We fit chemical dosing and paint transfer skids, and we need our own air-operated double diaphragm pump for them. It has to drop onto the skids and pipework that our customers already have.

1. Volume is 4,000 pumps a year. Works cost is to stay under 250 euros each, tooling apart.
2. It moves 120 L/min of water against little head. It starts dry with the liquid 2 m below it.
3. It runs on shop air from 2 to 7 bar through a 1/2 inch NPT connection at the back. Every part under pressure must hold 7 bar.
4. A valve shut downstream must stop the pump without harm, and it must restart when the valve opens.
5. Liquids are dilute acids, water-based paints and slurries at 5 to 50 °C, with solids up to 5 mm. No metal may touch the liquid.
6. The skid has four M12 studs on 256 x 103 mm. The pipes are 1 inch NPT, with axes 64 mm (suction, from the front) and 435 mm (discharge, to the back) above the floor. Their connection faces are 110 mm apart, centred on the pump. All of these hold within 3 mm.
7. Some sites pipe along the wall instead, with suction at the left end and discharge at the right. The same pump must serve them.
8. It fits in 560 mm length, 340 mm depth and 510 mm height.
9. One person carries it: 15 kg at most.
10. The exhaust is quietened at the pump, and can take a 1 inch NPT pipe where it must be led outdoors.
11. A fitter with hand tools can change every liquid valve and diaphragm.

Our works moulds plastics and turns small metal parts. It moulds no section thicker than about 6 mm, and assembly is by hand.

**Design reasoning**

**What 120 L/min and 7 bar ask for**

I start with the diaphragm, because it sets both the flow and the forces. I want to stay below about 180 strokes a minute, so each stroke must displace about 0.67 L. A 100 mm plate in a diaphragm that flexes inside 88 mm radius works at a mean radius of (50 + 88)/2 = 69 mm. With a 46 mm stroke that gives π x 69² x 46 = 0.69 L, or 174 strokes a minute. A 60 mm effective radius would make a slimmer pump, but at the same stroke it displaces 0.52 L and needs 231 strokes a minute, which wears diaphragms and valves faster. The larger one has a 233 mm rim, well inside the 340 mm depth.

The same area sets the worst load. If the pump runs dry at 7 bar, the rod carries 0.7 x π x 69² = 10.5 kN. With the discharge shut, liquid and air pressures balance across the diaphragm and the pump simply stands still.

**Walls no thicker than 6 mm**

No metal may touch the liquid, so aluminium and stainless housings are out. PVDF would resist more chemicals, but its resin costs many times more than polypropylene, and the 250 euro limit rules it out. In plain polypropylene I would allow 10 MPa. The liquid chamber's conical wall would then need 0.7 x 88/(10 x cos 49°) = 9.4 mm, which we can't mould. With 30 % glass I allow 27 MPa. A 4.4 mm wall then works at about 21 MPa, so the manifolds and both kinds of chamber are glass-filled polypropylene, cored and ribbed. Milling 8,000 liquid chambers a year from solid would also break the cost limit, so they are injection moulded with slides for the valve pockets.

The ports can't be moulded whole. A 54 mm boss round a 33.4 mm thread is 10 mm thick. I turn separate bushes from unfilled polypropylene bar and spin-weld them into conical sockets. The air inlet gets a smaller one.

**Valves between two fixed pipe heights**

The pipe axes are 371 mm apart. Valves in the manifolds would make simpler chambers, but a valve stack is 66 mm deep. Moving the joint inward by that much would bring the 124 mm flange into the diaphragm's rim, because the flange overlaps the rim along the pump. So the pockets are in the chambers, and the flanges meet 151 mm above and below the rod.

Each stack is a seat, a 44.45 mm nitrile ball and a retainer. The rubber ball closes on a 45° polypropylene seat without a spring, which helps dry priming. The lift is 10 mm. With the ball pushed to one side, about 6 mm still remains round it. The seat bore is 30 mm, so 2 L/s passes at 2.8 m/s. There is 0.45 mm of room over the retainer, so that the flange closes before the stack does.

Each manifold has a centre port and an end port, and a plug closes the unused one. One long tapered core forms the run, which narrows from 30.7 mm behind the end port to 24.3 mm. The suction manifold also carries the hollow, ribbed feet, with 13.5 mm slots for the studs.

**Carrying 10.5 kN through a plastic pump**

The rod is 25 mm stainless 420, turned, hardened and ground, and slides in two bought bronze bushes. Each outer plate is polypropylene moulded over a stainless disc and 1/2-20 stud, so the load has a steel path and the liquid sees only plastic. The load alone gives 10,500/103 = 102 MPa in the stud. Tightened to 36 N m it clamps at first with about 36/(0.2 x 0.0127) = 14 kN, which is 138 MPa and more than the load. The diaphragm lies in this joint and will relax, so the lasting clamp is to be tested. The inner plates are die-cast aluminium.

At the end of the stroke a 56 mm rubber bumper lands on the air chamber's hub. Its contact area is 1,740 mm², so it bears 6 MPa.

The diaphragm is a 3.2 mm thermoplastic elastomer moulding with a rolled convolution. Beads at rim and centre anchor it. Pressure inside the rim bead pulls each of the eight rim bolts with 0.7 x π x 94²/8 = 2.4 kN, and 10 N m of tightening gives about 5 kN at first; what creep leaves of it is to be worked out. The flange bolts get 6 N m. These are cored plastic joints, and higher torques are not allowed.

**Reversing without stopping halfway**

The rod could knock the main air spool across directly. That spool needs 14 mm of travel, and halfway over it shuts both chambers, so a slow pump could lose the air that moves it. I use a pilot instead. Near the end of each stroke the inner plate pushes a 4 mm plunger, which moves a small pilot spool. The main spool stays over until the pilot has changed its signals, and then air throws it across. At 2 bar its 22 mm end gets 76 N against a weight of under 2 N.

The pilot moves 7.8 mm on the first stroke and 6 mm after that. It still has 1.8 mm left when the bumper lands. The bumper must give less than that under load, which is to be worked out from its rubber's hardness. Without that reserve a plunger could receive the 10.5 kN, which is over 800 MPa in a 4 mm pin.

The main spool and its sleeve are turned, hardened and ground, with 0.03 mm of play on the diameter. That leaks a little air, but needs no rubber on the moving part and keeps friction low for 2 bar. The pilot is smaller and slower, so it has O-rings, a brass sleeve and a turned stainless spool.

Air enters at the back and passes through the pilot plate and the centre block to the main valve at the front. This needs flat gaskets, which are die-cut nitrile, and no pipes. The exhaust leaves through a porous polyethylene ring. Its outside is about 7,900 mm², eleven times the area of the 30.5 mm exhaust bore. With the muffler and its cap removed, the threaded boss takes a pipe.

**Putting it together**

The centre block comes first, with its brass inserts, rod bushes, seals and plungers. The pilot and inlet cap go on the back and the finished air valve on the front. Then come both air chambers, the rod, and on each end a bumper, inner plate, diaphragm and outer plate. The liquid chambers follow. The valve stacks are loaded and both manifolds bolted on, and last the unused ports are plugged. Balls, O-rings, rod seals, circlips, plugs and fasteners are bought.

**Check against the brief**

- Cost: not costed. Moulded polypropylene, die-cut gaskets and bought standard parts serve it, but every part must be priced before release.
- Flow of 120 L/min, priming from 2 m and running at 2 bar: to be tested.
- Holding 7 bar: missed on stress margin. The plain walls are within 27 MPa, but I estimate 29 MPa where a liquid chamber's barrel meets its flange, and 30 to 36 MPa at the air chamber's screw holes and web ends. Both chambers must be thickened or ribbed at these places, within the 6 mm limit, until the calculated stress is below 27 MPa; this adds some mass. The manifolds, centre block, air valve, pilot and inlet cap need the same sum, and the 27 MPa must first be justified for fatigue and creep at 50 °C. Burst and fatigue tests must settle it.
- Stall and restart: the pressures balance, but restart is to be tested.
- Liquids: no wetted metal, met. 5 mm solids, to be tested: the tightest gap between rigid parts is 5.9 mm, between an outer plate and the chamber's webs as the bumper lands, and the bumper's give under load narrows it. If that is more than 0.9 mm, the webs must be cut back. Glass-filled polypropylene excludes hydrofluoric acid and strong alkali. The nitrile in each customer's acid, and the housings at 50 °C, are to be tested.
- Skid and pipes: studs on 256 x 103 mm, axes at 63.5 and 434.5 mm, faces 110 mm apart, all within 0.5 mm where 3 mm is allowed, met. But the 13.5 mm slots let the studs' 256 mm vary by only 1.5 mm. The buyer must be asked whether skids vary by the full 3 mm; if so, the slots must be at least 15 mm wide. The NPT threads are met too: their 1:16 taper is cut in a straight bore, as is usual, which leaves flat crests that need tape or paste. Over 17 mm of engagement the 1 inch thread loses 17/(2 x 16) = 0.5 mm of its 0.8 x 2.2 = 1.8 mm depth, so about 70 % is left at the inner end.
- End connections: suction at the left and discharge at the right, met.
- Size: 506 x 300 x 462 mm, within 560 x 340 x 510 mm, met.
- Mass: estimated at 11.7 kg, to be weighed.
- Exhaust: the noise is to be tested. The thread is parallel and accepts a 1 inch NPT pipe, met.
- Service with hand tools: met, since all these joints are bolted or screwed. The rod has no flats, so its second outer plate is loosened with the rod in a soft-jawed vice.

Some other weak spots aren't settled. The pilot sleeve's 1 mm holes need clean air: unless the buyer confirms that the shop air is filtered, the inlet needs a filter. The main spool stops on rigid plastic bumpers, whose life under its blows has to be calculated, and its sleeve has 0.6 mm of end play. The port edges in the valve bore must be broken by hand, or they will cut O-rings. If seat, retainer and pocket are all at their worst limits, a valve stack can stand slightly proud of its flange. That one can't stay, because it could hold the joint open and let acid out under pressure. The retainer must be shortened until those limits, added up, still leave room over it; the stack then gets more play.

The model below doesn't have these changes yet:
- Stronger liquid and air chambers: no release without them.
- Shorter retainers: no release without them.

design.py (build123d, millimetres) builds the pieces and their assembly, and ends with product, the parts list, where each made piece names the folder of its shop programs. Its other words: bodies: what moves as one, the first standing still; joins: how the copies of a body hold; joints: a tree, each at 0 in the pose drawn; holds_by: the pair that keeps a setting, or hand, or load; stops: copies that meet at the end of a range; followers: pushed along until they touch; order: each copy with the way it comes from, and how far; show: about six seconds of the product at work; pushed: stays until it is moved on; slings: cloth or cord fast to two bodies; yearly: how many are made in a year; spec: the ratings, loads, sizes and flows of such a product. Part 1 of 2:

FILE: design.py
"""Air-operated double diaphragm pump, 1 inch, polypropylene, inline ported."""
import math

from build123d import *


ADD, CUT, KEEP, PRIVATE = Mode.ADD, Mode.SUBTRACT, Mode.INTERSECT, Mode.PRIVATE
INCH = 25.4
DRAFT = 0.6
SLOPE = math.tan(math.radians(DRAFT))
WALL, THIN = 4, 3.2  # main and lesser walls; every thick section is cored out to about these
GATE_SUNK = 0.6  # a flat on a piece that sits in a bore keeps its gate's vestige off the wall
AXIS_Z = 249  # the rod above the floor

# Threads: major diameter, pitch
NPT_1, NPT_HALF = (33.4, INCH / 11.5), (21.3, INCH / 14)  # 1 NPT and 1/2 NPT; cut on their 1:16 taper and drawn plain
UNC_3_8, UNC_5_16, UNF_1_2 = (9.525, INCH / 16), (7.94, INCH / 18), (12.7, INCH / 20)
UNF_5_8, UNF_3_4 = (15.875, INCH / 18), (19.05, INCH / 16)
BOLT_HOLE, CAP_HOLE, WASHER_T = 10.3, 8.7, 1.6
BOSS_D, FLANGE_BOSS = 20.6, 18  # round the bolts of rims and flanges, which take 10 and 6 N m

# Manifolds
STACK_X, FACE_Z, RISE = 155.5, 151, 34.5  # the valve stacks, their flange faces, and the ports beyond those
SOLE = AXIS_Z - FACE_Z - RISE  # the floor below the suction ports
FLANGE_D, FLANGE_T, FLANGE_PCD = 124, 17.5, 101.6
END_PORT, SIDE_PORT, PORT_D, PORT_L = 253, 55, 54, 52
RUN_BORE, PORT_THREAD, SOCKET_WALL, SOCKET_TAPER = 31.6, 24, 3.2, 1 / 14
COLLAR_L, MELT = 1.5, 0.3  # a port bush's collar, and what the spin weld melts off its nose
RUN_DRAFT = 0.52
MANIFOLD_HOLE = 11  # wide enough for the sum of the chambers' tolerances
TUBE_D = (34, 39)  # the closed end follows the taper of the long core
RISER_D = 42
SLOT_X, SLOT_Y, SLOT_W = 128, 51.5, 13.5
FOOT_X, FOOT_Y, FOOT_T, WEB_T = (101, 162), 79.5, 13, 12.5

# Chambers
RIM_D, RIM_PCD, RIM_ANGLES = 233, 212, (22.5, 60)
RIB_ANGLE, RIB_T = 41, 4.2
AIR_FACE, WET_FACE = 96.4, 99.5  # the diaphragm is squeezed between them
NUT_SEAT, HEAD_SEAT, RIM_T = 80, 117.5, 11.5
RIM_BACK = WET_FACE + RIM_T
WORK_R = 88  # the diaphragm flexes inside this radius
CONE_X, CONE_ANGLE, SHELL_T = 115, 41, 4.4  # the liquid chamber's conical wall, from its foot
RING_X, RING_R, HUB_X, HUB_D = 164, 84.5, 187, 42
BARREL_R, BARREL_Z, WAIST_D, WAIST_Z = {1: 38.1, -1: 37.5}, 76, 52, 62  # upper and lower barrel
TIES = (-58, -39, -20, 0, 20, 39, 58)  # heights of the webs across the waist
SPINE_W, SPINE_X = 18, 201
FLOOR_T, FLOOR_RIBS, SCREW_TOP = 5, (12, 33, 67, 90, 113, 147, 180), 7  # the air chamber's ribs pass between its screws, plunger and port

# Check valves
POCKET_D, POCKET_L, STACK_D = 67.5, 66, 67.1  # each pocket has this diameter at its seat
STACK_PLAY = 0.45
ROOF = {1: FACE_Z - POCKET_L - WALL, -1: FACE_Z - POCKET_L - 2.8}  # the inner faces of the pockets' floors; the upper one carries the pressure
BALL_D, BALL_LIFT, SEAT_BORE, SEAT_T, SEAT_EDGE = 1.75 * INCH, 10, 30, 7, 2.5
BALL_Z = SEAT_EDGE - SEAT_BORE / 2 + BALL_D / math.sqrt(2)  # at rest on the 45 degree seat
SEAT_SEAL, SEAT_GLAND, FLANGE_SEAL, SEAL_DEPTH = (62, 3), (62.8, 3.7), (70, 2.5), 1.9  # O-rings by bore and cord; the gland by diameter and width
SEAL_LAND, CUP_RIBS = (34.1, 38.7), 12  # a manifold's flat ring under the flange's O-ring, and the ribs inside it that carry the valve

# Rod and diaphragms
STROKE, ROD_D, ROD_THREAD = 46, 25, 24
PLATE_D, PLATE_T, PLATE_EDGE, STUD_L = 100, 7, 6, 30  # the diaphragm rolls onto the plates' round edges
DIAPHRAGM_T, BULGE, BUMPER_D, BUMPER_T = 3.2, 15, 56, 4
BEAD_R, BEAD_W, BEAD_H, GROOVE_W, GROOVE_DEPTH = 94, 3.4, 2.4, 3, 3.4  # squeezed sideways, so the rim stays tight as the flanges flex
GRIP_R, LIP_R = 18, 38  # a bead anchors the diaphragm in the inner plate; the outer plate is plastic beyond its lip
ROD_END = AIR_FACE - PLATE_T
HUB_FACE = ROD_END - STROKE / 2 - BUMPER_T
BUSH_D, BUSH_L, BUSH_SEAT, ROD_SEAL_D, ROD_SEAL_L = 32, 35, 31.92, 33, 7  # both bushes share one bore, and meet in its middle

# Centre block
BLOCK_X, BLOCK_Y, BLOCK_Z, DRUM_D, NECK_X = 42, 72.5, 72.4, 143, 31.2
GASKET_T, GAP = 1.5, 1.25  # free and squeezed
VALVE_BOLT, LOBE_D = (31.75, 59), 25.4
SIDE_BOLT, CAP_BOLT = (28, 33.5), (31.5, 40.5)
PAD_Z, PAD_R = 51, 10.5
INSERT_3_8, INSERT_5_16 = (17.5, 16), (14.5, 12.7)  # tap drill for the outer thread, length
# Air ducts as (x0, x1, z0, z1); each has a twin half a turn about y
SUPPLY, SIGNAL = (-5.5, 5.5, 26.4, 36.4), (-5.5, 5.5, 39.6, 47.8)
FEED, VENT, VENT_X = (-28, 5.5, 8.6, 19.4), (-28, 28, -5.4, 5.4), 16
CHAMBER_PORT = (-43.3, -29, -15.8, -6)  # y0, y1, z0, z1 on the +x side, between the screws, where the gasket stays squeezed

# Main air valve
VALVE_T, VALVE_AXIS, COLLAR_T, COLLAR_X = 57, 26.5, 13, 38.5
VALVE_BORE, SPOOL_D, ZONE, SLEEVE_L = 35, 22, 14, 97.4  # the spool travels one zone
BUMPER_Z = 49  # the sleeve has end play between the bumpers, so the circlips always go in
CAP_SEAT, CLIP_Z, STEM_Z = 59.7, 66, 83.7
CLIP_GROOVE, CLIP_SLOT = 37, 1.6  # DIN 472 35 x 1.5
SCREW_SEAT, EXHAUST_Z, EXHAUST_BORE, EXHAUST_THREAD = 44.5, 70, 30.5, 17
COVER, COVER_SCREW, COVER_STUD, COVER_SEAT = (76, 100, 37.5), (25.5, 38), (19, 26.5), 33.5
MUFFLER = 63, 61, 6, 10, COVER[2] - 3.1  # width, height, wall, corner, length

# Pilot valve
PILOT_Y, PILOT_BORE, PILOT_SPOOL, PILOT_ZONE = 40, 16, 10, 8
PILOT_T, NOSE_X, NOSE_R = 10.75, 23, 12
PILOT_Z = PILOT_Y - BLOCK_Y - GAP  # the bore below the pilot plate's face
SPOOL_END, HEAD_D, HEAD_T, PLUNGER_D = 23.2, 7, 2, 4
PILOT_TRAVEL, OVERRUN = 9.6, 1.8  # the pilot has switched, and has this much travel left, when the rod's bumper lands
CAVITY_X = SPOOL_END + PILOT_TRAVEL / 2 + HEAD_T
PLUNGER_L = ROD_END - STROKE / 2 - SPOOL_END + PILOT_TRAVEL / 2 - OVERRUN
LEAD_IN = 0.6, 20  # for the O-rings, at the mouths of both bores: depth, angle
GLAND_X, BUSHING_X, BUSHING_D, BUSHING_L = 32.4, 35, 10, 6
INLET_T, INLET_L, INLET_D, INLET_THREAD = 20, 40.5, 38, 18


def on_x(x, y=0, z=0):
    return Plane((x, y, z), (0, 1, 0), (1, 0, 0))


def on_y(y, x=0, z=0):
    """Faces the front, -y."""
    return Plane((x, y, z), (1, 0, 0), (0, -1, 0))


def on_z(z, x=0, y=0):
    return Plane((x, y, z), (1, 0, 0), (0, 0, 1))


def at(plane, points):
    """Places for a pattern, given as (u, v) in that plane."""
    return Locations([plane.x_dir * u + plane.y_dir * v for u, v in points])


def corners(a, b):
    return [(a, b), (-a, b), (-a, -b), (a, -b)]


def polar(r, angle):
    return r * math.cos(math.radians(angle)), r * math.sin(math.radians(angle))


def outline(*points):
    """A flat shape through (u, v) points; a third number rounds that corner."""
    with BuildSketch() as shape:
        Polygon(*[p[:2] for p in points], align=None)
        for u, v, radius in (p for p in points if len(p) == 3 and p[2]):
            fillet(shape.vertices().sort_by_distance((u, v, 0))[0], radius)
    return shape.sketch


def rect(u0, u1, v0, v1, r=0):
    return outline((u0, v0, r), (u1, v0, r), (u1, v1, r), (u0, v1, r))


def twins(*boxes, r=0):
    """Each rectangle, and the same half a turn round."""
    return [Rot(Z=turn) * rect(*box, r) for box in boxes for turn in (0, 180)]


def spin(plane, *points, mode=ADD):
    """Revolves a profile of (radius, height) points about the plane's normal."""
    add(plane * Solid.revolve(Plane.XZ * outline(*points).face(), 360, Axis.Z), mode=mode)


def peg(plane, d, depth, mode=ADD, angle=DRAFT):
    """A round boss or hole that narrows away from the plane."""
    spin(plane, (0, 0), (d / 2, 0), (d / 2 - abs(depth) * math.tan(math.radians(angle)), depth), (0, depth), mode=mode)


def draw(plane, sketches, depth, mode=ADD, angle=DRAFT, both=False):
    """Extrudes sketches so that they narrow away from the plane."""
    solids = []
    for face in Sketch(sketches).faces() if isinstance(sketches, list) else sketches.faces():
        solid = Solid.extrude(face, (0, 0, abs(depth)))
        if angle:
            solid = solid.draft([f for f in solid.faces() if abs(f.normal_at().Z) < 0.5], Plane.XY, angle)
        other = solid.mirror(Plane.XY)
        solids.append(solid + other if both else solid if depth > 0 else other)
    add([plane * solid for solid in solids], mode=mode)


def gate_flat(d, parting, way):
    """A flat along the +x side of a round piece, drafted from the parting's height."""
    split(bisect_by=on_x(d / 2 - GATE_SUNK, 0, parting).rotated((0, -way * DRAFT, 0)), keep=Keep.BOTTOM)


RIM_BOLTS = [p for angle in RIM_ANGLES for p in corners(*polar(RIM_PCD / 2, angle))]
FLANGE_BOLTS = corners(*polar(FLANGE_PCD / 2, 45))
RIBS = (0, RIB_ANGLE, 180 - RIB_ANGLE, 180, 180 + RIB_ANGLE, -RIB_ANGLE)


def flange_pockets():
    # The cells that core a flange out from its joint face, outside the land that seals
    with BuildSketch() as cells:
        Circle(FLANGE_D / 2 - THIN)
        Circle(SEAL_LAND[1], mode=CUT)
        with Locations(FLANGE_BOLTS):
            Circle(FLANGE_BOSS / 2, mode=CUT)
        for angle in (-45, -22, 22, 45, 68, 112):
            Rectangle(FLANGE_D, 2.2, angle, mode=CUT)
        fillet(cells.vertices(), 0.6)
    return cells.sketch


def bead_groove(face, way):
    a, b, taper = BEAD_R - GROOVE_W / 2, BEAD_R + GROOVE_W / 2, GROOVE_DEPTH * SLOPE
    spin(face, (a, 0), (b, 0), (b - taper, way * GROOVE_DEPTH), (a + taper, way * GROOVE_DEPTH), mode=CUT)


def bolt_hole(face, depth, recess, wall=WALL + 0.2, d=BOLT_HOLE):
    """A clearance hole, widened from the joint face to leave one wall under the washer."""
    floor = depth - math.copysign(wall, depth)
    spin(face, (0, 0), (recess / 2, 0), (recess / 2 - abs(floor) * SLOPE, floor), (d / 2, floor), (d / 2, depth), (0, depth), mode=CUT)


def port_socket(face, boss, length, depth):
    """The cone that takes a port bush, and the room behind it."""
    r = boss / 2 - SOCKET_WALL
    nose = r - length * SOCKET_TAPER
    spin(face.offset(-COLLAR_L), (0, 0), (r, 0), (nose, -length), (nose - (depth - length) * SLOPE, -depth, 1), (0, -depth), mode=CUT)


def tube_radius(x):
    return (TUBE_D[0] + (TUBE_D[1] - TUBE_D[0]) * (x + STACK_X) / (END_PORT - PORT_L + STACK_X)) / 2


def manifold_pipes(side):
    """The outside of the run, with its end port toward +x and its centre port toward side * y."""
    with BuildPart() as pipes:
        step = END_PORT - PORT_L
        spin(on_x(0), (0, -STACK_X), (TUBE_D[0] / 2, -STACK_X), (TUBE_D[1] / 2, step, 2.5), (PORT_D / 2, step, 4), (PORT_D / 2, END_PORT - COLLAR_L), (0, END_PORT - COLLAR_L))
        spin(on_y(0), (0, side * 3), (PORT_D / 2 + 0.3, side * 3, 2.5), (PORT_D / 2 + 0.3, 0), (PORT_D / 2 - 0.3, side * (COLLAR_L - SIDE_PORT)), (0, side * (COLLAR_L - SIDE_PORT)))
    return pipes.part


def run_core():
    with BuildPart() as core:
        peg(on_x(END_PORT), RUN_BORE, -END_PORT - STACK_X + 4, angle=RUN_DRAFT)
    return core.part


def riser_core(x):
    with BuildPart() as core:
        spin(on_z(0, x).rotated((0, 0, 90)), (0, -RISE), (RISER_D / 2 - 0.5, -RISE), (RISER_D / 2 - 0.8, -19.5, 3), (16.8, -13.5, 3), (10.4, 13.2, 10.2), (0, 13.2))
    return core.part


def manifold_flange(x):
    back, blend = FLANGE_T - RISE, 8
    reach = math.sqrt((tube_radius(x) - 0.5 + blend) ** 2 - (back + blend) ** 2)
    with BuildPart() as flange:
        spin(on_z(-RISE, x), (0, 0), (FLANGE_D / 2, 0), (FLANGE_D / 2, FLANGE_T + 0.1, 3), (0, FLANGE_T + 0.1))
        draw(on_y(0, x), rect(-70, 70, -50, back), 70, KEEP, both=True)
        with BuildSketch(mode=PRIVATE) as saddle:
            add(rect(-reach, reach, back - 2, -5))
            with Locations((-reach, back + blend - 0.4), (reach, back + blend - 0.4)):
                Circle(blend, mode=CUT)
        with BuildPart():
            draw(on_x(max(x - 70, -STACK_X)), saddle.sketch, 140, angle=0)
            peg(on_z(-RISE, x), FLANGE_D - 1, RISE, KEEP, 0)
        crown = TUBE_D[0] / 2 + 0.2
        spin(on_z(0, x), (0, back - 2), (29, back - 2), (29, back - 0.4), (RISER_D / 2 + 1, back - 0.4, 6), (crown - 3.6, crown, 13.5), (0, crown))
    return flange.part


def flange_room(x, skin, wall):
    """What may be cored out of a manifold's flange: all up to its skin, which rises into the saddle under the run."""
    neck = tube_radius(x) - wall
    half = [(neck + 7.5, skin), (neck + 0.4, -13), (neck, -9)]
    with BuildPart() as room:
        draw(on_z(skin, x), rect(-70, 70, -70, 70), -20, angle=0)
        draw(on_x(max(x - 70, -STACK_X)), outline(*half, *[(-u, v) for u, v in half[::-1]]), 140, angle=0)
    return room.part


def valve_cup(x):
    # Open to the run, so that it drains; its ribs carry the seat or hold the retainer
    with BuildSketch() as cup:
        Circle(SEAL_LAND[0])
        with PolarLocations(RISER_D / 2 + 8, CUP_RIBS):
            Rectangle(16, 2.8, mode=CUT)
        fillet(cup.vertices(), 0.7)
    with BuildPart() as core:
        draw(on_z(-RISE, x), cup.sketch, 28, angle=0.5)
        add(flange_room(x, FLANGE_T - RISE - 4, 5.3), mode=KEEP)
        add(riser_core(x))
    return core.part


def manifold(side, feet=None):
    """Both flanges face down; the origin is the middle of the run."""
    pipes = manifold_pipes(side)
    with BuildPart() as body:
        add(pipes)
        for x in (-STACK_X, STACK_X):
            add(manifold_flange(x))
        if feet:
            add(feet)
        for x in (-STACK_X, STACK_X):
            with BuildPart(mode=CUT):
                draw(on_z(-RISE, x), flange_pockets(), 28)
                add(pipes, mode=CUT)
                add(flange_room(x, FLANGE_T - RISE - 3.8, 4.3), mode=KEEP)
            add(valve_cup(x), mode=CUT)
            with Locations(FLANGE_BOLTS):
                bolt_hole(on_z(-RISE, x), FLANGE_T, 12.4, d=MANIFOLD_HOLE)
        add(run_core(), mode=CUT)
        port_socket(on_x(END_PORT), PORT_D, PORT_THREAD, PORT_L - 5)
        port_socket(Plane((0, side * SIDE_PORT, 0), (1, 0, 0), (0, side, 0)), PORT_D, PORT_THREAD, SIDE_PORT - 2)
    return body.part


def foot_slots(width):
    r, flare = width / 2, 33 * SLOPE
    with BuildSketch() as slots:
        with Locations((SLOT_X, SLOT_Y), (SLOT_X, -SLOT_Y)):
            Circle(r)
        with Locations((SLOT_X, 0)), PolarLocations(0, 2):
            add(outline((-r, SLOT_Y), (r, SLOT_Y), (r + flare, SLOT_Y + 33), (-r - flare, SLOT_Y + 33)))
    return slots.sketch


def foot_blades():
    # The gaps that leave each gusset a pair of plates
    inner, outer = FOOT_X
    gaps = ((inner - 35, inner + 0.3), (inner + THIN + 0.1, outer - 6), (outer, outer + 52))
    with BuildPart() as blades:
        draw(on_z(SOLE), [rect(x0, x1, -3.5, 3.5) for x0, x1 in gaps], FLANGE_T - RISE - SOLE - 3)
    return blades.part


def manifold_feet():
    """Hollow feet, webs and gussets, upside down like the manifold that carries them."""
    floor, top = SOLE, FLANGE_T - RISE - 2
    inner, outer = FOOT_X
    with BuildPart() as foot:
        draw(on_y(0), outline((inner - 0.4, floor + 2), (inner - 0.4, floor - FOOT_T - 0.6, 2.5), (outer + 0.4, floor - FOOT_T - 0.6, 2.5), (outer + 0.4, floor + 2)), FOOT_Y, both=True)
        split(bisect_by=on_z(floor), keep=Keep.BOTTOM)
        fillet(foot.edges().filter_by(lambda e: abs(e.center().Y) > FOOT_Y - 0.1 and e.center().Z < floor - 1), 1.2)
        with BuildPart() as web:
            draw(on_y(0), rect(outer - WEB_T - 0.4, outer + 0.2, top - 5, floor), FOOT_Y, both=True)
            side = [(64, floor - 9), (31, -3, 10), (31, top)]
            draw(on_x(inner), outline(*side, *[(-p[0], *p[1:]) for p in side[::-1]]), 80, KEEP, 0)
            fillet(web.edges().filter_by(lambda e: abs(e.center().Y) > 30 and top + 1 < e.center().Z < floor - 10 and abs(e.tangent_at().X) < 0.5), 2.2)
    with BuildSketch() as cells:  # under the foot
        add(rect(inner + THIN, outer - THIN, THIN - FOOT_Y, FOOT_Y - THIN))
        add(foot_slots(SLOT_W + 2 * THIN), mode=CUT)
        for y in (-30, 30):
            add(rect(inner, outer, y - 1.4, y + 1.4), mode=CUT)
        add(rect(SLOT_X - 1.4, SLOT_X + 1.4, -SLOT_Y, SLOT_Y), mode=CUT)
        fillet(cells.vertices(), 1)
    gussets = {1: [(STACK_X + 56, 20), (STACK_X + 56, 25), (outer - 1, floor - 6)], -1: [(STACK_X + 25, top), (STACK_X + 49, top), (outer - 1, floor - 9)]}
    with BuildPart() as feet:
        for way, (root, tip, heel) in gussets.items():
            with BuildPart(mode=PRIVATE) as one:
                add(foot.part)
                with BuildPart() as gusset:
                    draw(on_y(0), outline((inner - 26, 12), (STACK_X, 12 if way > 0 else top), root, tip, heel, (inner + 1, floor - FOOT_T + 3)), WEB_T / 2, both=True)
                    fillet(gusset.edges().filter_by(lambda e: abs(e.center().Y) > WEB_T / 2 - 0.1 and e.center().Z > 14 and abs(e.tangent_at().Z) > 0.3 and e.length > 20), 2.5)
                draw(on_z(floor), cells.sketch, 3.4 - FOOT_T, CUT)
                with BuildPart(mode=CUT):
                    draw(on_z(floor), rect(outer - WEB_T + 2.4, outer - THIN - 0.1, -65, 65), top - floor - 1)
                    draw(on_x(inner), outline((-60, floor), (60, floor), (59.5, floor - 9), (27.8, -3), (27.4, top - 1), (-27.4, top - 1), (-27.8, -3), (-59.5, floor - 9)), 80, KEEP, 0)
                add(foot_blades(), mode=CUT)
                draw(on_z(floor), foot_slots(SLOT_W), -FOOT_T - 2, CUT, 0)
            add(one.part if way > 0 else one.part.mirror(Plane.YZ))
    return feet.part


def make_suction_manifold():
    return manifold(-1, manifold_feet())


def make_discharge_manifold():
    return manifold(1)


def bush_profile(boss, length):
    """A port bush's outside as (radius, height), from its nose up to its face."""
    r, end = boss / 2 - SOCKET_WALL, -COLLAR_L - length
    nose = r - length * SOCKET_TAPER + MELT
    return [(nose - 0.5, end), (nose, end + 1), (r, -COLLAR_L), (boss / 2 - 0.3, -COLLAR_L), (boss / 2 - 0.3, 0)]


def pipe_bush(size, boss, length):
    # A port is too thick to mould whole, so its taper thread is in a bush of tough unfilled plastic, spin-welded over its whole length
    with BuildPart() as bush:  # the bore under the taper thread is straight, so its flat crests want sealing tape
        spin(on_z(0), (size[0] / 2, 0), (size[0] / 2, -COLLAR_L - length), *bush_profile(boss, length))
    return bush.part


def make_port_bush():
    return pipe_bush(NPT_1, PORT_D, PORT_THREAD)


def make_inlet_bush():
    return pipe_bush(NPT_HALF, INLET_D, INLET_THREAD)


def cone_x(r, depth=0):
    """Where the liquid chamber's cone passes this radius, at a depth under its outer face."""
    slant = math.radians(CONE_ANGLE)
    return CONE_X + (WORK_R + SHELL_T - r) * math.tan(slant) - depth / math.cos(slant)


def waist(depth, end):
    """The passage between the barrels, at a depth under its outer face: round outboard, and flat-sided toward the rim."""
    low, high = ([(WAIST_D / 2 - depth, way * (WAIST_Z + 0.4 * depth), 4 + depth), (BARREL_R[way] - depth, way * (BARREL_Z + 0.4 * depth), 8 - depth), (BARREL_R[way] - depth, way * end, 0)] for way in (-1, 1))
    side = low[::-1] + high
    with BuildPart() as part:
        spin(on_z(0, STACK_X), (0, -end), *side, (0, end))
        split(bisect_by=on_x(STACK_X))
        draw(on_x(STACK_X), outline(*side, *[(-u, v, r) for u, v, r in side[::-1]]), WET_FACE + 2 - STACK_X, angle=-DRAFT)
    return part.part

def spine(depth, end):
    """The bead that runs up the waist and both barrels, at a depth under its outer face."""
    half, low, high = SPINE_W / 2 - depth, HUB_X - 0.6 - depth, SPINE_X - depth
    ramp = [(low, WAIST_Z - 2 + 0.4 * depth, 3 + depth), (high, BARREL_Z - 1 + 0.4 * depth, 8 - depth), (high, end)]
    with BuildPart() as part:
        draw(on_x(RING_X), rect(-half - 0.3, half + 0.3, -end, end), SPINE_X + 1 - RING_X)
        draw(on_y(20), outline((RING_X, -end - 1), (high, -end - 1), *[(p[0], -p[1], *p[2:]) for p in ramp[1::-1]], *ramp[:2], (high, end + 1), (RING_X, end + 1)), 40, KEEP, 0)
        fillet(part.edges().filter_by(lambda e: e.center().X > low - 1 and abs(e.center().Y) > half - 1 and abs(e.center().Z) < end - 0.1), 6.5 - depth)
    return part.part


def liquid_room():
    # What the liquid fills between the two valve pockets
    with BuildPart() as room:
        add([waist(SHELL_T, WORK_R + 2), spine(4.2, ROOF[-1] + 1)])
        peg(on_x(WET_FACE), 2 * WORK_R + 0.1, 110, KEEP, 0.5)
        for way, r in BARREL_R.items():
            draw(on_z(way * ROOF[way], STACK_X).rotated((0, way * DRAFT, 0)), outline((-r, -r, r - 0.1), (60, -r), (60, r), (-r, r, r - 0.1)), way * 20, CUT, 0)
        spin(on_x(0), (0, WET_FACE), (WORK_R + 2, WET_FACE), (WORK_R + 0.2, WET_FACE + 1.5, 2), (WORK_R + 0.08, cone_x(WORK_R, SHELL_T), 8), (19, cone_x(19, SHELL_T)), (0, cone_x(19, SHELL_T)))
        spin(on_x(0), (0, RING_X), (HUB_D / 2 - 3.4, RING_X), (HUB_D / 2 - 3.6, HUB_X - 4.8, 0.8), (0, HUB_X - 4.8))
        with BuildPart(mode=CUT):  # these webs carry the cone's hoop pull across the waist, clear of the outer plate at full stroke
            draw(on_x(SPINE_X), [rect(-60, 60, z - 2.1, z + 2.1) for z in TIES], 130 - SPINE_X, angle=0.5)
            spin(on_x(0), (0, 149), (28, 149), (64, 135), (70, 135), (70, SPINE_X), (0, SPINE_X), mode=KEEP)
        with BuildPart(mode=CUT):  # these beams carry the upper floor on both sides of its throat
            draw(on_x(SPINE_X - 10), [rect(y - 1.9, y + 1.9, ROOF[1] - 13, ROOF[1] + 3) for y in (-19, 19)], -70, angle=0.5)
            draw(on_y(25), outline((123.5, ROOF[1] + 3), (123.5, ROOF[1] - 2), (136, ROOF[1] - 14), (SPINE_X, ROOF[1] - 14), (SPINE_X, ROOF[1] + 3)), 50, KEEP, 0)
    return room.part


def valve_pocket(way):
    # Takes one check valve, with a rebate for the flange's O-ring
    seal, taper, throat = FLANGE_SEAL[0] / 2 + FLANGE_SEAL[1], (POCKET_L - SEAL_DEPTH) * 0.009, 17 if way > 0 else RISER_D / 2
    r = POCKET_D / 2 + taper * (way > 0)
    profile = (0, 0), (seal, 0), (seal, SEAL_DEPTH), (r, SEAL_DEPTH, 0.6), (r - taper, POCKET_L, 0.6), (throat, POCKET_L), (throat - 0.1, POCKET_L + SHELL_T + 0.5), (0, POCKET_L + SHELL_T + 0.5)
    with BuildPart() as pocket:
        spin(on_z(way * FACE_Z, STACK_X), *[(p[0], -way * p[1], *p[2:]) for p in profile])
    return pocket.part


def rim_section(face, way, blend):
    """A chamber's rim from the outside of its wall round to its bore: a flat face, backed by a step over the bead's groove and an outer ring."""
    r, groove = RIM_D / 2, BEAD_R + GROOVE_W / 2
    points = [(WORK_R + SHELL_T, GROOVE_DEPTH + 3.6, blend), (groove + 3.8, GROOVE_DEPTH + 3.6, 1.5), (groove + 4.4, SHELL_T, 1), (r - 4, SHELL_T, 1.5), (r - 3.6, RIM_T), (r - 1, RIM_T), (r, RIM_T - 1), (r - 0.13, 0), (0, 0)]
    return [(p[0], face + way * p[1], *p[2:]) for p in points]


def hood_cells(way):
    # The cells that core out a hood from the rim's face, outside the sealing land
    groove, side = BEAD_R + GROOVE_W / 2, BARREL_R[way] - 2.2
    with BuildSketch() as cells:
        for outer, inner in ((RIM_D / 2 - 3.8, 107.4), (104, groove + 3.8), (groove - 0.2, groove - GROOVE_W + 0.2)):
            Circle(outer)
            Circle(inner, mode=CUT)
        add(rect(-side, side, 0, way * RIM_D), mode=KEEP)
        with Locations((-12, 0), (12, 0)):
            Rectangle(2.4, RIM_D, mode=CUT)
        fillet(cells.vertices(), 1)
    return cells.sketch


def bolt_webs():
    """Two webs tie each rim bolt's boss to the chamber's wall."""
    with BuildSketch() as webs:
        for angle in RIM_ANGLES:
            for lean in (-9, 9):
                start, end = Vector(polar(RIM_PCD / 2, angle)), Vector(polar(WORK_R + 1, angle + lean))
                add(Plane(start, end - start, (0, 0, 1)) * rect(0, (end - start).length, -1.5, 1.5))
        mirror(about=Plane.XZ)
        mirror(about=Plane.YZ)
    return webs.sketch


def make_liquid_chamber():
    r, foot, back = RIM_D / 2, WORK_R + SHELL_T, FACE_Z - FLANGE_T
    with BuildPart() as rib:
        draw(on_x(WET_FACE + 1), rect(15, 130, -RIB_T / 2, RIB_T / 2), 90, angle=0.5)
        with BuildSketch(Plane.XY):
            with BuildLine():
                arch = Spline((RIM_BACK - 2, r - 1.5), (RING_X + 1.5, RING_R + 1.5), (HUB_X - 2, 0), tangents=((1, -0.08), (0, -1)))
                Polyline(arch @ 1, (WET_FACE + 1, 0), (WET_FACE + 1, r - 1.5), arch @ 0)
            make_face()
        extrude(amount=5, both=True, mode=KEEP)
        fillet(rib.edges().filter_by(GeomType.LINE, reverse=True), 1.2)
    with BuildPart() as barrels:
        add(waist(0, back + 1))
        with BuildPart(mode=CUT):  # the hoods end at the rim's diameter
            peg(on_x(WET_FACE), 4 * r, STACK_X - WET_FACE, angle=0)
            peg(on_x(RIM_BACK), RIM_D - 0.4, STACK_X - RIM_BACK, CUT, -DRAFT)
            peg(on_x(RIM_BACK), RIM_D - 0.4, -20, CUT, 0)
            for way, barrel in BARREL_R.items():
                peg(on_z(0, STACK_X), 2 * barrel, way * FACE_Z, CUT, 0)
    with BuildPart() as flange:
        spin(on_z(0, STACK_X), (0, back - 0.1), (FLANGE_D / 2, back - 0.1, 1.5), (FLANGE_D / 2, FACE_Z), (0, FACE_Z))
        draw(on_x(STACK_X), rect(-70, 70, back, FACE_Z + 9), 70, KEEP, both=True)
    with BuildSketch() as hollow:  # in the spine
        add(rect(0, SPINE_X - STACK_X - 2.8, -6.4, 6.4, 3))
        Circle(SEAL_LAND[1] - 0.25, mode=CUT)
        fillet(hollow.vertices().sort_by(Axis.X)[:2], 0.7)
    with BuildPart() as chamber:
        spin(on_x(0), (0, cone_x(18)), (18, cone_x(18)), (foot - 0.15, CONE_X + 0.15, 6), *rim_section(WET_FACE, 1, 1.2))
        spin(on_x(0), (RING_R - 1.5, CONE_X), (RING_R + 1.5, CONE_X), (RING_R + 1.05, RING_X - 1, 0.9), (RING_R - 1.05, RING_X - 1, 0.9))
        add([barrels.part, spine(0, back + 1), flange.part, flange.part.mirror(Plane.XY)])
        add([Rot(X=angle) * rib.part for angle in RIBS])
        spin(on_x(0), (0, RING_X), (HUB_D / 2 + 0.3, RING_X), (HUB_D / 2, HUB_X, 1.5), (16.5, HUB_X), (15, HUB_X - 1.2), (11, HUB_X - 1.2), (10.3, HUB_X, 1), (0, HUB_X))
        draw(on_x(WET_FACE + 1), bolt_webs(), HEAD_SEAT - WET_FACE - 2)
        with at(Plane.YZ, RIM_BOLTS):
            spin(on_x(0), (0, WET_FACE + 1), (BOSS_D / 2, WET_FACE + 1), (BOSS_D / 2 - 0.2, HEAD_SEAT, 0.5), (0, HEAD_SEAT))
        add(liquid_room(), mode=CUT)
        bead_groove(on_x(WET_FACE), 1)
        with at(Plane.YZ, RIM_BOLTS):
            bolt_hole(on_x(WET_FACE), HEAD_SEAT - WET_FACE, 13.4, 10)
        for way, barrel in BARREL_R.items():
            face = on_z(way * FACE_Z, STACK_X)
            spin(face, *[(barrel + u, way * (v - FLANGE_T), *more) for u, v, *more in ((-2, -3), (-0.1, -3), (0.1, 0.4, 2), (3, 0.8), (-2, 0.8))])
            with BuildPart(mode=CUT):
                draw(on_x(WET_FACE), hood_cells(way), STACK_X - WET_FACE - 7, angle=0.5)
                peg(face, 2 * barrel - 2, -way * FACE_Z, CUT, 0)
            add(valve_pocket(way), mode=CUT)
            draw(face, flange_pockets(), -way * (FLANGE_T - 3.6), CUT)
            draw(face, hollow.sketch, way * (ROOF[way] + 3 - FACE_Z), CUT, 0.5)
            with Locations(FLANGE_BOLTS):
                bolt_hole(face, -way * FLANGE_T, 11.8, WALL)
    return chamber.part


def make_air_chamber():
    r, base = RIM_D / 2, BLOCK_X + GAP
    floor, hub = base + FLOOR_T, BUMPER_D / 2
    with BuildPart() as rib:
        draw(on_x(AIR_FACE - 1), rect(60, r, -1.7, 1.7), base - AIR_FACE, angle=0.5)
        draw(on_z(-5), outline((base + 1.5, 73), (AIR_FACE - RIM_T + 0.5, r - 1.5), (AIR_FACE, r - 1.5), (AIR_FACE, 73)), 10, KEEP, 0)
        fillet(rib.edges().sort_by(SortBy.LENGTH)[-2:], 1)
    with BuildPart() as gusset:
        draw(on_x(floor - 1), rect(hub - 2, r, -1.8, 1.8), 45, angle=0.5)
        draw(on_z(-5), outline((floor - 1, 0), (HUB_FACE, 0), (HUB_FACE, hub + 1), (HUB_FACE + 2, hub + 5), (HUB_FACE + 2, 53, 30), (80, 89), (floor - 1, 72)), 10, KEEP, 0)
    with BuildSketch() as cells:  # in the hub
        Circle(hub - 3.4)
        Circle(19.2, mode=CUT)
        for angle in (0, 50, 130):
            Rectangle(BUMPER_D, 2.8, angle, mode=CUT)
        fillet(cells.vertices(), 0.7)
    with BuildPart() as chamber:
        spin(on_x(0), (0, base), (73.6, base, 4.5), (WORK_R + SHELL_T - 0.2, 77.5, 6), *rim_section(AIR_FACE, -1, 2))
        add([Rot(X=angle) * rib.part for angle in (*RIBS, 90, 270)])
        draw(on_x(AIR_FACE - 1), bolt_webs(), NUT_SEAT - AIR_FACE + 2)
        with at(Plane.YZ, RIM_BOLTS):
            spin(on_x(0), (0, AIR_FACE - 1), (BOSS_D / 2, AIR_FACE - 1), (BOSS_D / 2 - 0.2, NUT_SEAT, 0.5), (0, NUT_SEAT))
        spin(on_x(0), (0, floor), (71.6, floor, 1.5), (WORK_R - 0.2, 78.4, 4), (WORK_R, AIR_FACE - 1.5, 2), (WORK_R + 2, AIR_FACE), (0, AIR_FACE), mode=CUT)
        with at(Plane.YZ, RIM_BOLTS):
            bolt_hole(on_x(AIR_FACE), NUT_SEAT - AIR_FACE, 13.4, 5)
        bead_groove(on_x(AIR_FACE), -1)
        peg(on_x(floor), BUMPER_D + 0.4, HUB_FACE - floor)  # the whole rod bumper lands on this hub
        add([Rot(X=angle) * gusset.part for angle in {way * a % 360 for way in (1, -1) for a in FLOOR_RIBS}])
        draw(on_x(base), cells.sketch, HUB_FACE - base - 4, CUT)
        with at(Plane.YZ, corners(*SIDE_BOLT)):
            peg(on_x(floor), 20, 1, angle=20)
            spin(on_x(base), (0, 0), (BOLT_HOLE / 2, 0), (BOLT_HOLE / 2, SCREW_TOP - 5.4), (9.85, SCREW_TOP), (0, SCREW_TOP), mode=CUT)  # 82 degree countersink
        peg(on_x(HUB_FACE), ROD_D + 5.4, base - HUB_FACE, CUT)
        peg(on_x(floor, PILOT_Y), 7, -FLOOR_T, CUT)
        draw(on_x(floor), rect(*CHAMBER_PORT, 2), -FLOOR_T, CUT)
    return chamber.part


def pad_outline(ridge=0):
    """The face that carries the pilot plate and the inlet cap."""
    half = [(0, PAD_Z + ridge)] * bool(ridge) + [(BLOCK_X, PAD_Z, PAD_R), (BLOCK_X, -PAD_Z, PAD_R)]
    return outline(*half, *[(-p[0], -p[1], *p[2:]) for p in half])


def face_cells():
    """The grid that the block's front and the valve's back share: ducts in the middle, dry cells beside them."""
    edge, column = NECK_X - THIN, SUPPLY[1] + THIN
    with BuildSketch() as cells:
        add(rect(*VENT))
        add(twins(FEED, SUPPLY, SIGNAL, (column, edge, *FEED[2:]), (SUPPLY[0], SUPPLY[1], 22.6, SUPPLY[2])))
        for x0, x1 in ((column, edge), (-edge, -column)):
            add(twins((x0, x1, 22.6, SUPPLY[3]), (x0, x1, *SIGNAL[2:])))
        add(twins((-edge, edge, PAD_Z, BLOCK_Z - 2.7)))
        with Locations(corners(*VALVE_BOLT)):
            Circle(INSERT_3_8[0] / 2 + 3, mode=CUT)
        fillet(cells.vertices(), 0.9)
    return cells.sketch


def block_side():
    """The pockets and holes that are drawn out of the +x side."""
    side, web, front, rear = on_x(BLOCK_X), 1.4, 29 - BLOCK_Y, BLOCK_Y - 26.5
    with BuildSketch() as middle:
        Circle(DRUM_D / 2 - 2.8)
        add(outline((front, -48.4), (-7.3, -48.4), (-7.3, -80), (rear, -80), (rear, 80), (-7.3, 80), (-7.3, 48.4), (front, 48.4)), mode=KEEP)
        fillet(middle.vertices(), 1)
    with BuildSketch() as lune:
        Circle(DRUM_D / 2 - 3)
        add([rect(-80, front - 3.2, z0, z1) for z0, z1 in ((-55, -22.6), (-19.4, -8.6), VENT[2:], (8.6, 19.4), (22.6, 55))], mode=KEEP)
        fillet(lune.vertices(), 1)
    with BuildPart() as pockets:
        draw(side, middle.sketch, web - BLOCK_X)
        peg(side, 38.4, -BLOCK_X, CUT, -DRAFT)
        with at(Plane.YZ, corners(*SIDE_BOLT)):
            peg(side, INSERT_3_8[0] + 6.3, -BLOCK_X, CUT, -DRAFT)
        draw(on_x(SUPPLY[1] + 2.6), twins((-80, 80, SUPPLY[2] - 2.6, SIGNAL[3] + 2.6)), -8, CUT, -DRAFT)
        draw(on_x(CAVITY_X + 2.4), outline((80, -16), (80, 16), (PILOT_Y - 16, 16, 15.9), (PILOT_Y - 16, -16, 15.9)), -CAVITY_X - 2, CUT, -DRAFT)
        peg(on_x(BLOCK_X, PILOT_Y), BUSHING_D + 5.6, -12, CUT, -DRAFT)
        draw(side, offset(rect(*CHAMBER_PORT, 1), 2.7, mode=PRIVATE), -BLOCK_X, CUT, -DRAFT)
        draw(side, rect(*CHAMBER_PORT, 1), web - BLOCK_X)
        draw(side, lune.sketch, NECK_X - BLOCK_X)
        with at(Plane.YZ, corners(*SIDE_BOLT)):
            peg(side, INSERT_3_8[0], SUPPLY[1] + 2.6 - BLOCK_X)
        peg(side, BUSH_D - 0.6, -BLOCK_X)
        spin(on_x(0, PILOT_Y), (0, CAVITY_X - 1), (2.2, CAVITY_X - 1), (2.2, GLAND_X), (3.65, GLAND_X), (3.65, BUSHING_X), (BUSHING_D / 2, BUSHING_X), (BUSHING_D / 2, BLOCK_X), (0, BLOCK_X))
    return pockets.part


def block_front():
    """The cells, ducts and insert holes that are drawn out of the front."""
    front, cells = on_y(-BLOCK_Y), face_cells()
    with BuildPart() as pockets:
        draw(front, cells, -26)
        draw(front, [cell for cell in cells.faces() if abs(cell.center().Y) > PAD_Z], 10 - BLOCK_Y)
        draw(front, twins(SUPPLY, SIGNAL, r=0.9), -BLOCK_Y)
        with at(front, corners(*VALVE_BOLT)):
            peg(front, INSERT_3_8[0], 10 - BLOCK_Y)
        peg(on_y(25 - BLOCK_Y, VENT_X), 4, -5, angle=0)
        draw(on_y(25 - BLOCK_Y), twins((FEED[0] + 1, -3, FEED[2] + 0.5, -CHAMBER_PORT[2] - 0.6), r=0.9), -5.5)  # into the chamber ports
    return pockets.part


def block_rear():
    """The same for the back, with the pilot's cavity; its exhaust goes round the rod to the vent cell."""
    rear = on_y(BLOCK_Y)
    with BuildSketch() as cells:
        add(offset(pad_outline(), -3, mode=PRIVATE))
        add([rect(-CAVITY_X - 3, CAVITY_X + 3, -16.2, 16.2), *twins((-50, 50, 13.2, 16.2), (-8.5, 8.5, 23.4, 60), (5.5, 8.5, 14, 30), (-8.5, -5.5, 14, 30))], mode=CUT)
        with Locations(corners(*CAP_BOLT)):
            Circle(INSERT_5_16[0] / 2 + 3, mode=CUT)
        fillet(cells.vertices(), 0.9)
    with BuildPart() as pockets:
        draw(rear, rect(-CAVITY_X - 0.35, CAVITY_X + 0.35, -20, 20), BLOCK_Y - 20)
        draw(on_x(-40), outline((BLOCK_Y, -13.4), (BLOCK_Y, 13.4), (PILOT_Y - 13, 12.9, 12.8), (PILOT_Y - 13, -12.9, 12.8)), 80, KEEP, 0)
        peg(on_y(PILOT_Y - 12, VENT_X), 4, 5, angle=0)
        draw(rear, cells.sketch, 23.8)
        draw(rear, twins(SUPPLY, SIGNAL, r=0.9), BLOCK_Y)
        with at(rear, corners(*CAP_BOLT)):
            peg(rear, INSERT_5_16[0], 23.8)
    return pockets.part


def block_moulding():
    front, side = on_y(-BLOCK_Y), block_side()
    with BuildPart() as block:
        spin(on_x(0), (0, -BLOCK_X), (DRUM_D / 2 - 0.45, -BLOCK_X), (DRUM_D / 2, 0), (DRUM_D / 2 - 0.45, BLOCK_X), (0, BLOCK_X))
        draw(on_x(0), rect(-BLOCK_Y - 1, -2, -BLOCK_Z, BLOCK_Z), NECK_X, both=True)
        draw(on_y(BLOCK_Y), pad_outline(0.45), 40, angle=0)
        with at(front, corners(*VALVE_BOLT)):
            spin(front, (0, 0), (LOBE_D / 2, 0), (LOBE_D / 2 - 2.6, 3 - BLOCK_Y), (0, 3 - BLOCK_Y))
        split(bisect_by=front, keep=Keep.BOTTOM)
        for way in (1, -1):
            peg(on_x(way * BLOCK_X), DRUM_D + 6, way * 5, CUT, -30)  # room for the air chamber
            add(Rot(Y=90 - 90 * way) * side, mode=CUT)
        add(block_front(), mode=CUT)
        add(block_rear(), mode=CUT)
    return block.part


def insert_holes():
    """Each as its mouth, facing inward, with its tap drill, length and thread"""
    side = [Rot(Y=turn) * Location(on_x(BLOCK_X)) * Pos(u, v) for turn in (180, 0) for u, v in corners(*SIDE_BOLT)]
    front = [Location(on_y(-BLOCK_Y)) * Pos(u, v) for u, v in corners(*VALVE_BOLT)]
    rear = [Location(on_y(BLOCK_Y, u, v)) for u, v in corners(*CAP_BOLT)]
    return [(Plane(mouth * Rot(X=180)), *INSERT_3_8, UNF_3_4) for mouth in side + front] + [(Plane(mouth), *INSERT_5_16, UNF_5_8) for mouth in rear]


def make_centre_block():
    with BuildPart() as block:
        add(block_moulding())
        peg(on_x(-BLOCK_X), BUSH_SEAT, 2 * BLOCK_X, CUT, 0)  # seats for the rod bushes and seals
        for way in (1, -1):
            peg(on_x(way * BLOCK_X), ROD_SEAL_D, -way * ROD_SEAL_L, CUT, 0)
        for mouth, hole, length, size in insert_holes():
            peg(mouth, hole, length + 6, CUT, 0)
            peg(mouth, size[0], length + 3, CUT, 0)
    return block.part


def make_insert():
    return ring(UNC_3_8[0], UNF_3_4[0], INSERT_3_8[1])  # threaded inside and out, and screwed in flush


def make_cap_insert():
    return ring(UNC_5_16[0], UNF_5_8[0], INSERT_5_16[1])


def valve_outline(side, lobe, top):
    with BuildSketch() as shape:
        Rectangle(2 * side, 2 * VALVE_BOLT[1])
        Rectangle(2 * VALVE_BOLT[0] - 14, 2 * top)
        with Locations(corners(*VALVE_BOLT)):
            Circle(lobe / 2)
    return shape.sketch


def valve_ports():
    """Slots (x0, x1, y0, y1) from the back into the sleeve's zones."""
    # Their edges in the bore are broken 0.4 by hand, so that the greased O-rings go past uncut; drawn sharp
    return twins((-13, 4.5, ZONE - 4, ZONE + 4), (-4.5, 4.5, 2 * ZONE - 4, 2 * ZONE + 4), (-2, 2, 42, 46), r=1.2) + [rect(-2, 2, -2, 2, 1.2)]

def valve_moulding():
    """The back face lies on z = 0 and the bore runs along y."""
    back, front, collar, axis, edge = on_z(0), on_z(VALVE_T), on_z(VALVE_T - COLLAR_T), on_y(0, 0, VALVE_AXIS), NECK_X - THIN
    tube = [(0, -80), (VALVE_BORE / 2 + 2.8, -80), (VALVE_BORE / 2 + 2.8, 80), (0, 80)]
    with BuildSketch() as cells:
        add([rect(-edge, edge, -26, 26), *twins((-edge, edge, 29, SIGNAL[3]), (-edge, edge, PAD_Z, BLOCK_Z - 3.4))])  # the panels above and below the cover are sunk
        with Locations(corners(*VALVE_BOLT)):
            Circle(11.7, mode=CUT)
        with Locations(corners(*COVER_SCREW)):
            Circle(4.5, mode=CUT)
        fillet(cells.vertices(), 0.9)
    with BuildPart() as body:
        draw(collar, valve_outline(NECK_X + 0.4, LOBE_D, BLOCK_Z + 0.3), COLLAR_T - VALVE_T)
        draw(collar, valve_outline(COLLAR_X, LOBE_D + 1.6, BLOCK_Z + 0.3), COLLAR_T)
        with BuildPart(mode=CUT):
            draw(back, face_cells(), VALVE_AXIS - 1.4)
            draw(front, cells.sketch, VALVE_AXIS + 1.4 - VALVE_T)
            spin(axis, *tube, mode=CUT)
        draw(front, twins((NECK_X, COLLAR_X - 3, -46, 46), r=1), 3 - COLLAR_T, CUT)
        with BuildPart():  # the exhaust has the parallel 1 NPSC thread, which takes a 1 NPT pipe
            peg(on_z(VALVE_AXIS).rotated((0, 0, 90)), EXHAUST_BORE + 8.8, EXHAUST_Z - VALVE_AXIS, angle=0.5)
            peg(on_z(EXHAUST_Z), EXHAUST_BORE, -50, CUT, 0.5)
        draw(on_z(VALVE_T), rect(-13, 13, -4, 4, 1.2), VALVE_AXIS - VALVE_T, CUT)
        draw(back, valve_ports(), VALVE_AXIS, CUT)
        with Locations(corners(*VALVE_BOLT)):
            peg(front, 18.6, SCREW_SEAT - VALVE_T, CUT)
            bolt_hole(back, SCREW_SEAT, 18.8)
        with Locations(corners(*COVER_SCREW)):
            peg(front, 3.4, VALVE_AXIS + 2 - VALVE_T, CUT)
        add(valve_core(), mode=CUT)
    return body.part


def valve_core():
    """The bore as moulded, with a lead-in for the O-rings at each end."""
    r = VALVE_BORE / 2
    half = [(0, 74), (r + 1.1, 74), (r + 1.1, 72), (r - 0.05, 70.4)]
    with BuildPart() as core:
        spin(on_y(0, 0, VALVE_AXIS), *half, (r - 0.7, 0), *[(u, -v) for u, v in half[::-1]])
    return core.part


def make_valve_body():
    with BuildPart() as body:
        add(valve_moulding())
        for way in (1, -1):
            peg(on_y(0, 0, VALVE_AXIS), VALVE_BORE, way * 74, CUT, 0)
            peg(on_y(-way * CLIP_Z, 0, VALVE_AXIS), CLIP_GROOVE, way * CLIP_SLOT, CUT, 0)
        peg(on_z(EXHAUST_Z), EXHAUST_BORE, -EXHAUST_THREAD - 4, CUT, 0)
        peg(on_z(EXHAUST_Z), NPT_1[0], -EXHAUST_THREAD, CUT, 0)
    return body.part


def cover_windows():
    edge = COVER[0] / 2 - 6.3
    with BuildPart() as windows:
        draw(on_z(COVER[2]), twins((edge, 45, 4.5, 33), (edge, 45, -33, -4.5), r=1.5), 5.5 - COVER[2])
    return windows.part


def make_muffler_cap():
    w, h, t = COVER
    with BuildPart() as cap:
        draw(on_z(0), rect(-w / 2, w / 2, -h / 2, h / 2, 7), t)
        fillet(cap.edges().group_by(Axis.Z)[-1], 6)
        with BuildPart(mode=CUT) as room:
            draw(on_z(0), rect(3 - w / 2, w / 2 - 3, 3 - h / 2, h / 2 - 3, 4), t - 3)
            fillet(room.edges().group_by(Axis.Z)[-1], 3)
        for x, y in corners(*COVER_SCREW):
            spin(on_z(0, x, y), (0, 0), (4, 0), (4.4, COVER_SEAT - 2.6), (6.8, COVER_SEAT - 2.6), (6.9, t - 2), (0, t - 2))
            spin(on_z(0, x, y), (0, 0), (2.25, 0), (2.6, COVER_SEAT), (4.5, COVER_SEAT), (4.6, t), (0, t), mode=CUT)
        for x, y in [(0, 0), *corners(*COVER_STUD)]:
            spin(on_z(t, x, y), (0, -1), (7.6, -1), (7.6, 0), (6.8, 0.8), (6.6, 5.5, 0.5), (0, 5.5))
            peg(on_z(t - 3, x, y), 7, 5, CUT)
            if x:
                peg(on_z(t + 5.5, x, y), 3.4, -1.5, CUT)
        draw(on_z(t - 2), twins((23, 25.1, -8, 8), (-8, 8, 22, 24.1)), -5)  # these centre the muffler
        add(cover_windows(), mode=CUT)
    return cap.part


def make_muffler():
    # Cut from rigid porous polyethylene section; drawn without its pores
    w, h, wall, r, length = MUFFLER
    with BuildPart() as muffler:
        with BuildSketch():
            RectangleRounded(w, h, r)
            RectangleRounded(w - 2 * wall, h - 2 * wall, r - wall, mode=CUT)
        extrude(amount=length)
    return muffler.part


def make_end_cap():
    r, stem = VALVE_BORE / 2, STEM_Z - CLIP_Z
    with BuildPart() as cap:
        spin(on_z(CLIP_Z), (0, 0), (7.4, 0), (7.1, stem, 0.6), (0, stem))
        draw(on_z(STEM_Z), twins((5, 10, -10, 10)), 3.5 - stem, CUT)
        spin(on_z(0), (0, CAP_SEAT), (r - 1.65, CAP_SEAT, 0.4), (r - 1.65, CAP_SEAT + 2.7), (r - 0.1, CAP_SEAT + 2.7), (r - 0.15, CLIP_Z), (0, CLIP_Z))
        spin(on_z(0), (0, CAP_SEAT), (12.3, CAP_SEAT), (12, CAP_SEAT + 1.6), (3.2, CAP_SEAT + 1.6, 1), (2.8, STEM_Z - 4, 1), (0, STEM_Z - 4), mode=CUT)
        peg(on_z(STEM_Z), 6.5, -0.6, CUT)
    return cap.part


def make_spool_bumper():
    # Stops the spool and holds the sleeve; pilot air passes between its ribs
    plate = CAP_SEAT - 3
    with BuildSketch() as ribs:
        Circle(15)
        Circle(12.4, mode=CUT)
        with PolarLocations(14, 4, 45):
            Rectangle(6, 5, mode=CUT)
        add([rect(-13, 13, -1.3, 1.3), rect(-1.3, 1.3, -13, 13)])
    with BuildPart() as bumper:
        peg(on_z(plate), VALVE_BORE - 0.4, CAP_SEAT - plate)
        draw(on_z(plate), ribs.sketch, BUMPER_Z - plate)
    return bumper.part


def grooved(points, outside, grooves):
    """A turned profile that leaves points at its top end and comes down the outside past (middle, width, diameter) grooves."""
    for z, w, d in sorted(grooves, reverse=True):
        points = [*points, (outside / 2, z + w / 2), (d / 2, z + w / 2), (d / 2, z - w / 2), (outside / 2, z - w / 2)]
    return points


def cross_holes(d, zone, count):
    for k in range(-2, 3):
        with PolarLocations(0, count):
            peg(on_x(0, 0, k * zone), d, 20, CUT, 0)


SLEEVE_D, SLEEVE_NOSE = VALVE_BORE - 0.3, (31.5, 39)
SLEEVE_GROOVES = [((k + 0.5) * ZONE, 2.65, 31.7) for k in range(-3, 3)] + [(k * ZONE, 7, 29) for k in range(-2, 3)]
SLEEVE_HOLES = (6, ZONE, 6)


def make_sleeve():
    # From one end: supply, left chamber, exhaust, right chamber, supply
    end, (nose, shoulder) = SLEEVE_L / 2, SLEEVE_NOSE
    top = [(SPOOL_D / 2, end), (nose / 2, end), (nose / 2, shoulder + 1.6), (SLEEVE_D / 2, shoulder)]
    with BuildPart() as sleeve:
        spin(on_z(0), *grooved(top, SLEEVE_D, SLEEVE_GROOVES), *[(r, -z) for r, z in top[::-1]])
        cross_holes(*SLEEVE_HOLES)
    return sleeve.part


SPOOL_L, SPOOL_LAND = 2 * BUMPER_Z - ZONE, SPOOL_D - 0.03
SPOOL_NECKS = [(way * ZONE, 2 * ZONE - 8, 12) for way in (1, -1)]


def make_spool():
    top = [(0, SPOOL_L / 2), (SPOOL_LAND / 2 - 0.5, SPOOL_L / 2), (SPOOL_LAND / 2, SPOOL_L / 2 - 0.5)]
    with BuildPart() as spool:
        spin(on_z(0), *grooved(top, SPOOL_LAND, SPOOL_NECKS), *[(r, -z) for r, z in top[::-1]])
    return spool.part


def supply_window(neck=3.2, flare=21):
    """The supply spreads from the middle to both ducts."""
    half = [(neck, flare), (SUPPLY[1], flare + 4), (SUPPLY[1], SUPPLY[3], 1), (SUPPLY[0], SUPPLY[3], 1), (SUPPLY[0], flare + 4), (-neck, flare)]
    return outline(*half, *[(-p[0], -p[1], *p[2:]) for p in half])


def pilot_slots(zones):
    return [rect(k * PILOT_ZONE - 2.25, k * PILOT_ZONE + 2.25, -8.5, 8.5, 1) for k in zones]


def pilot_moulding():
    # The plate's face toward the block lies on z = 0, the nose below it
    rear, axis, near, far = on_z(PILOT_T), on_x(0, 0, PILOT_Z), 2.25 - PILOT_ZONE, -2.25 - PILOT_ZONE
    signal = outline((far, -8.5, 1), (near, -8.5, 1), (near, 18), (-9, 22), (-9, SIGNAL[2]), (SIGNAL[1], SIGNAL[2], 1), (SIGNAL[1], SIGNAL[3], 1), (-13.5, SIGNAL[3], 1), (-13.5, 20), (far, 16))
    with BuildSketch() as channels:
        add([signal, Rot(Z=180) * signal, supply_window(2.25, 19)])
    with BuildSketch() as dry:
        add(outline((17, -47.5), (38.5, -47.5, 7), (38.5, 47.5, 7), (9, 47.5), (9, 21.5), (5.75, 17.5), (5.75, 12), (13.75, 12), (13.75, -15), (17, -18.5)))
        with Locations(corners(*CAP_BOLT)):
            Circle(9.6, mode=CUT)
        fillet(dry.vertices(), 0.9)
    with BuildPart() as body:
        draw(on_z(0), pad_outline(), PILOT_T)
        with BuildPart():
            draw(on_z(0), rect(-NOSE_X - 0.3, NOSE_X + 0.3, -20, 20), PILOT_Z - NOSE_R - 1)
            draw(on_x(-30), outline((-NOSE_R - 0.4, 0), (NOSE_R + 0.4, 0), (NOSE_R - 0.1, PILOT_Z - NOSE_R, NOSE_R - 0.2), (0.1 - NOSE_R, PILOT_Z - NOSE_R, NOSE_R - 0.2)), 60, KEEP, 0)
        draw(rear, [channels.sketch, dry.sketch, Rot(Z=180) * dry.sketch], 3.2 - PILOT_T, CUT)
        with BuildPart(mode=CUT):
            draw(on_z(3.2), [offset(s, -0.1, mode=PRIVATE) for s in pilot_slots(range(-2, 3))], PILOT_Z + 3)
            peg(axis.offset(-30), PILOT_BORE + 7, 60, CUT, 0)
        draw(on_z(3.2), [offset(s, -0.3, mode=PRIVATE) for s in twins(SUPPLY, SIGNAL, r=1)], -3.2, CUT)
        with Locations(corners(*CAP_BOLT)):
            bolt_hole(rear, -PILOT_T, 12.8, 2.8, CAP_HOLE)
        for k in range(-2, 3):  # supply and signals from above, exhausts from below
            peg(on_z(PILOT_Z, k * PILOT_ZONE), 2.4, 13 if abs(k) < 2 else -13, CUT, -DRAFT)
        add(pilot_core(), mode=CUT)
    return body.part
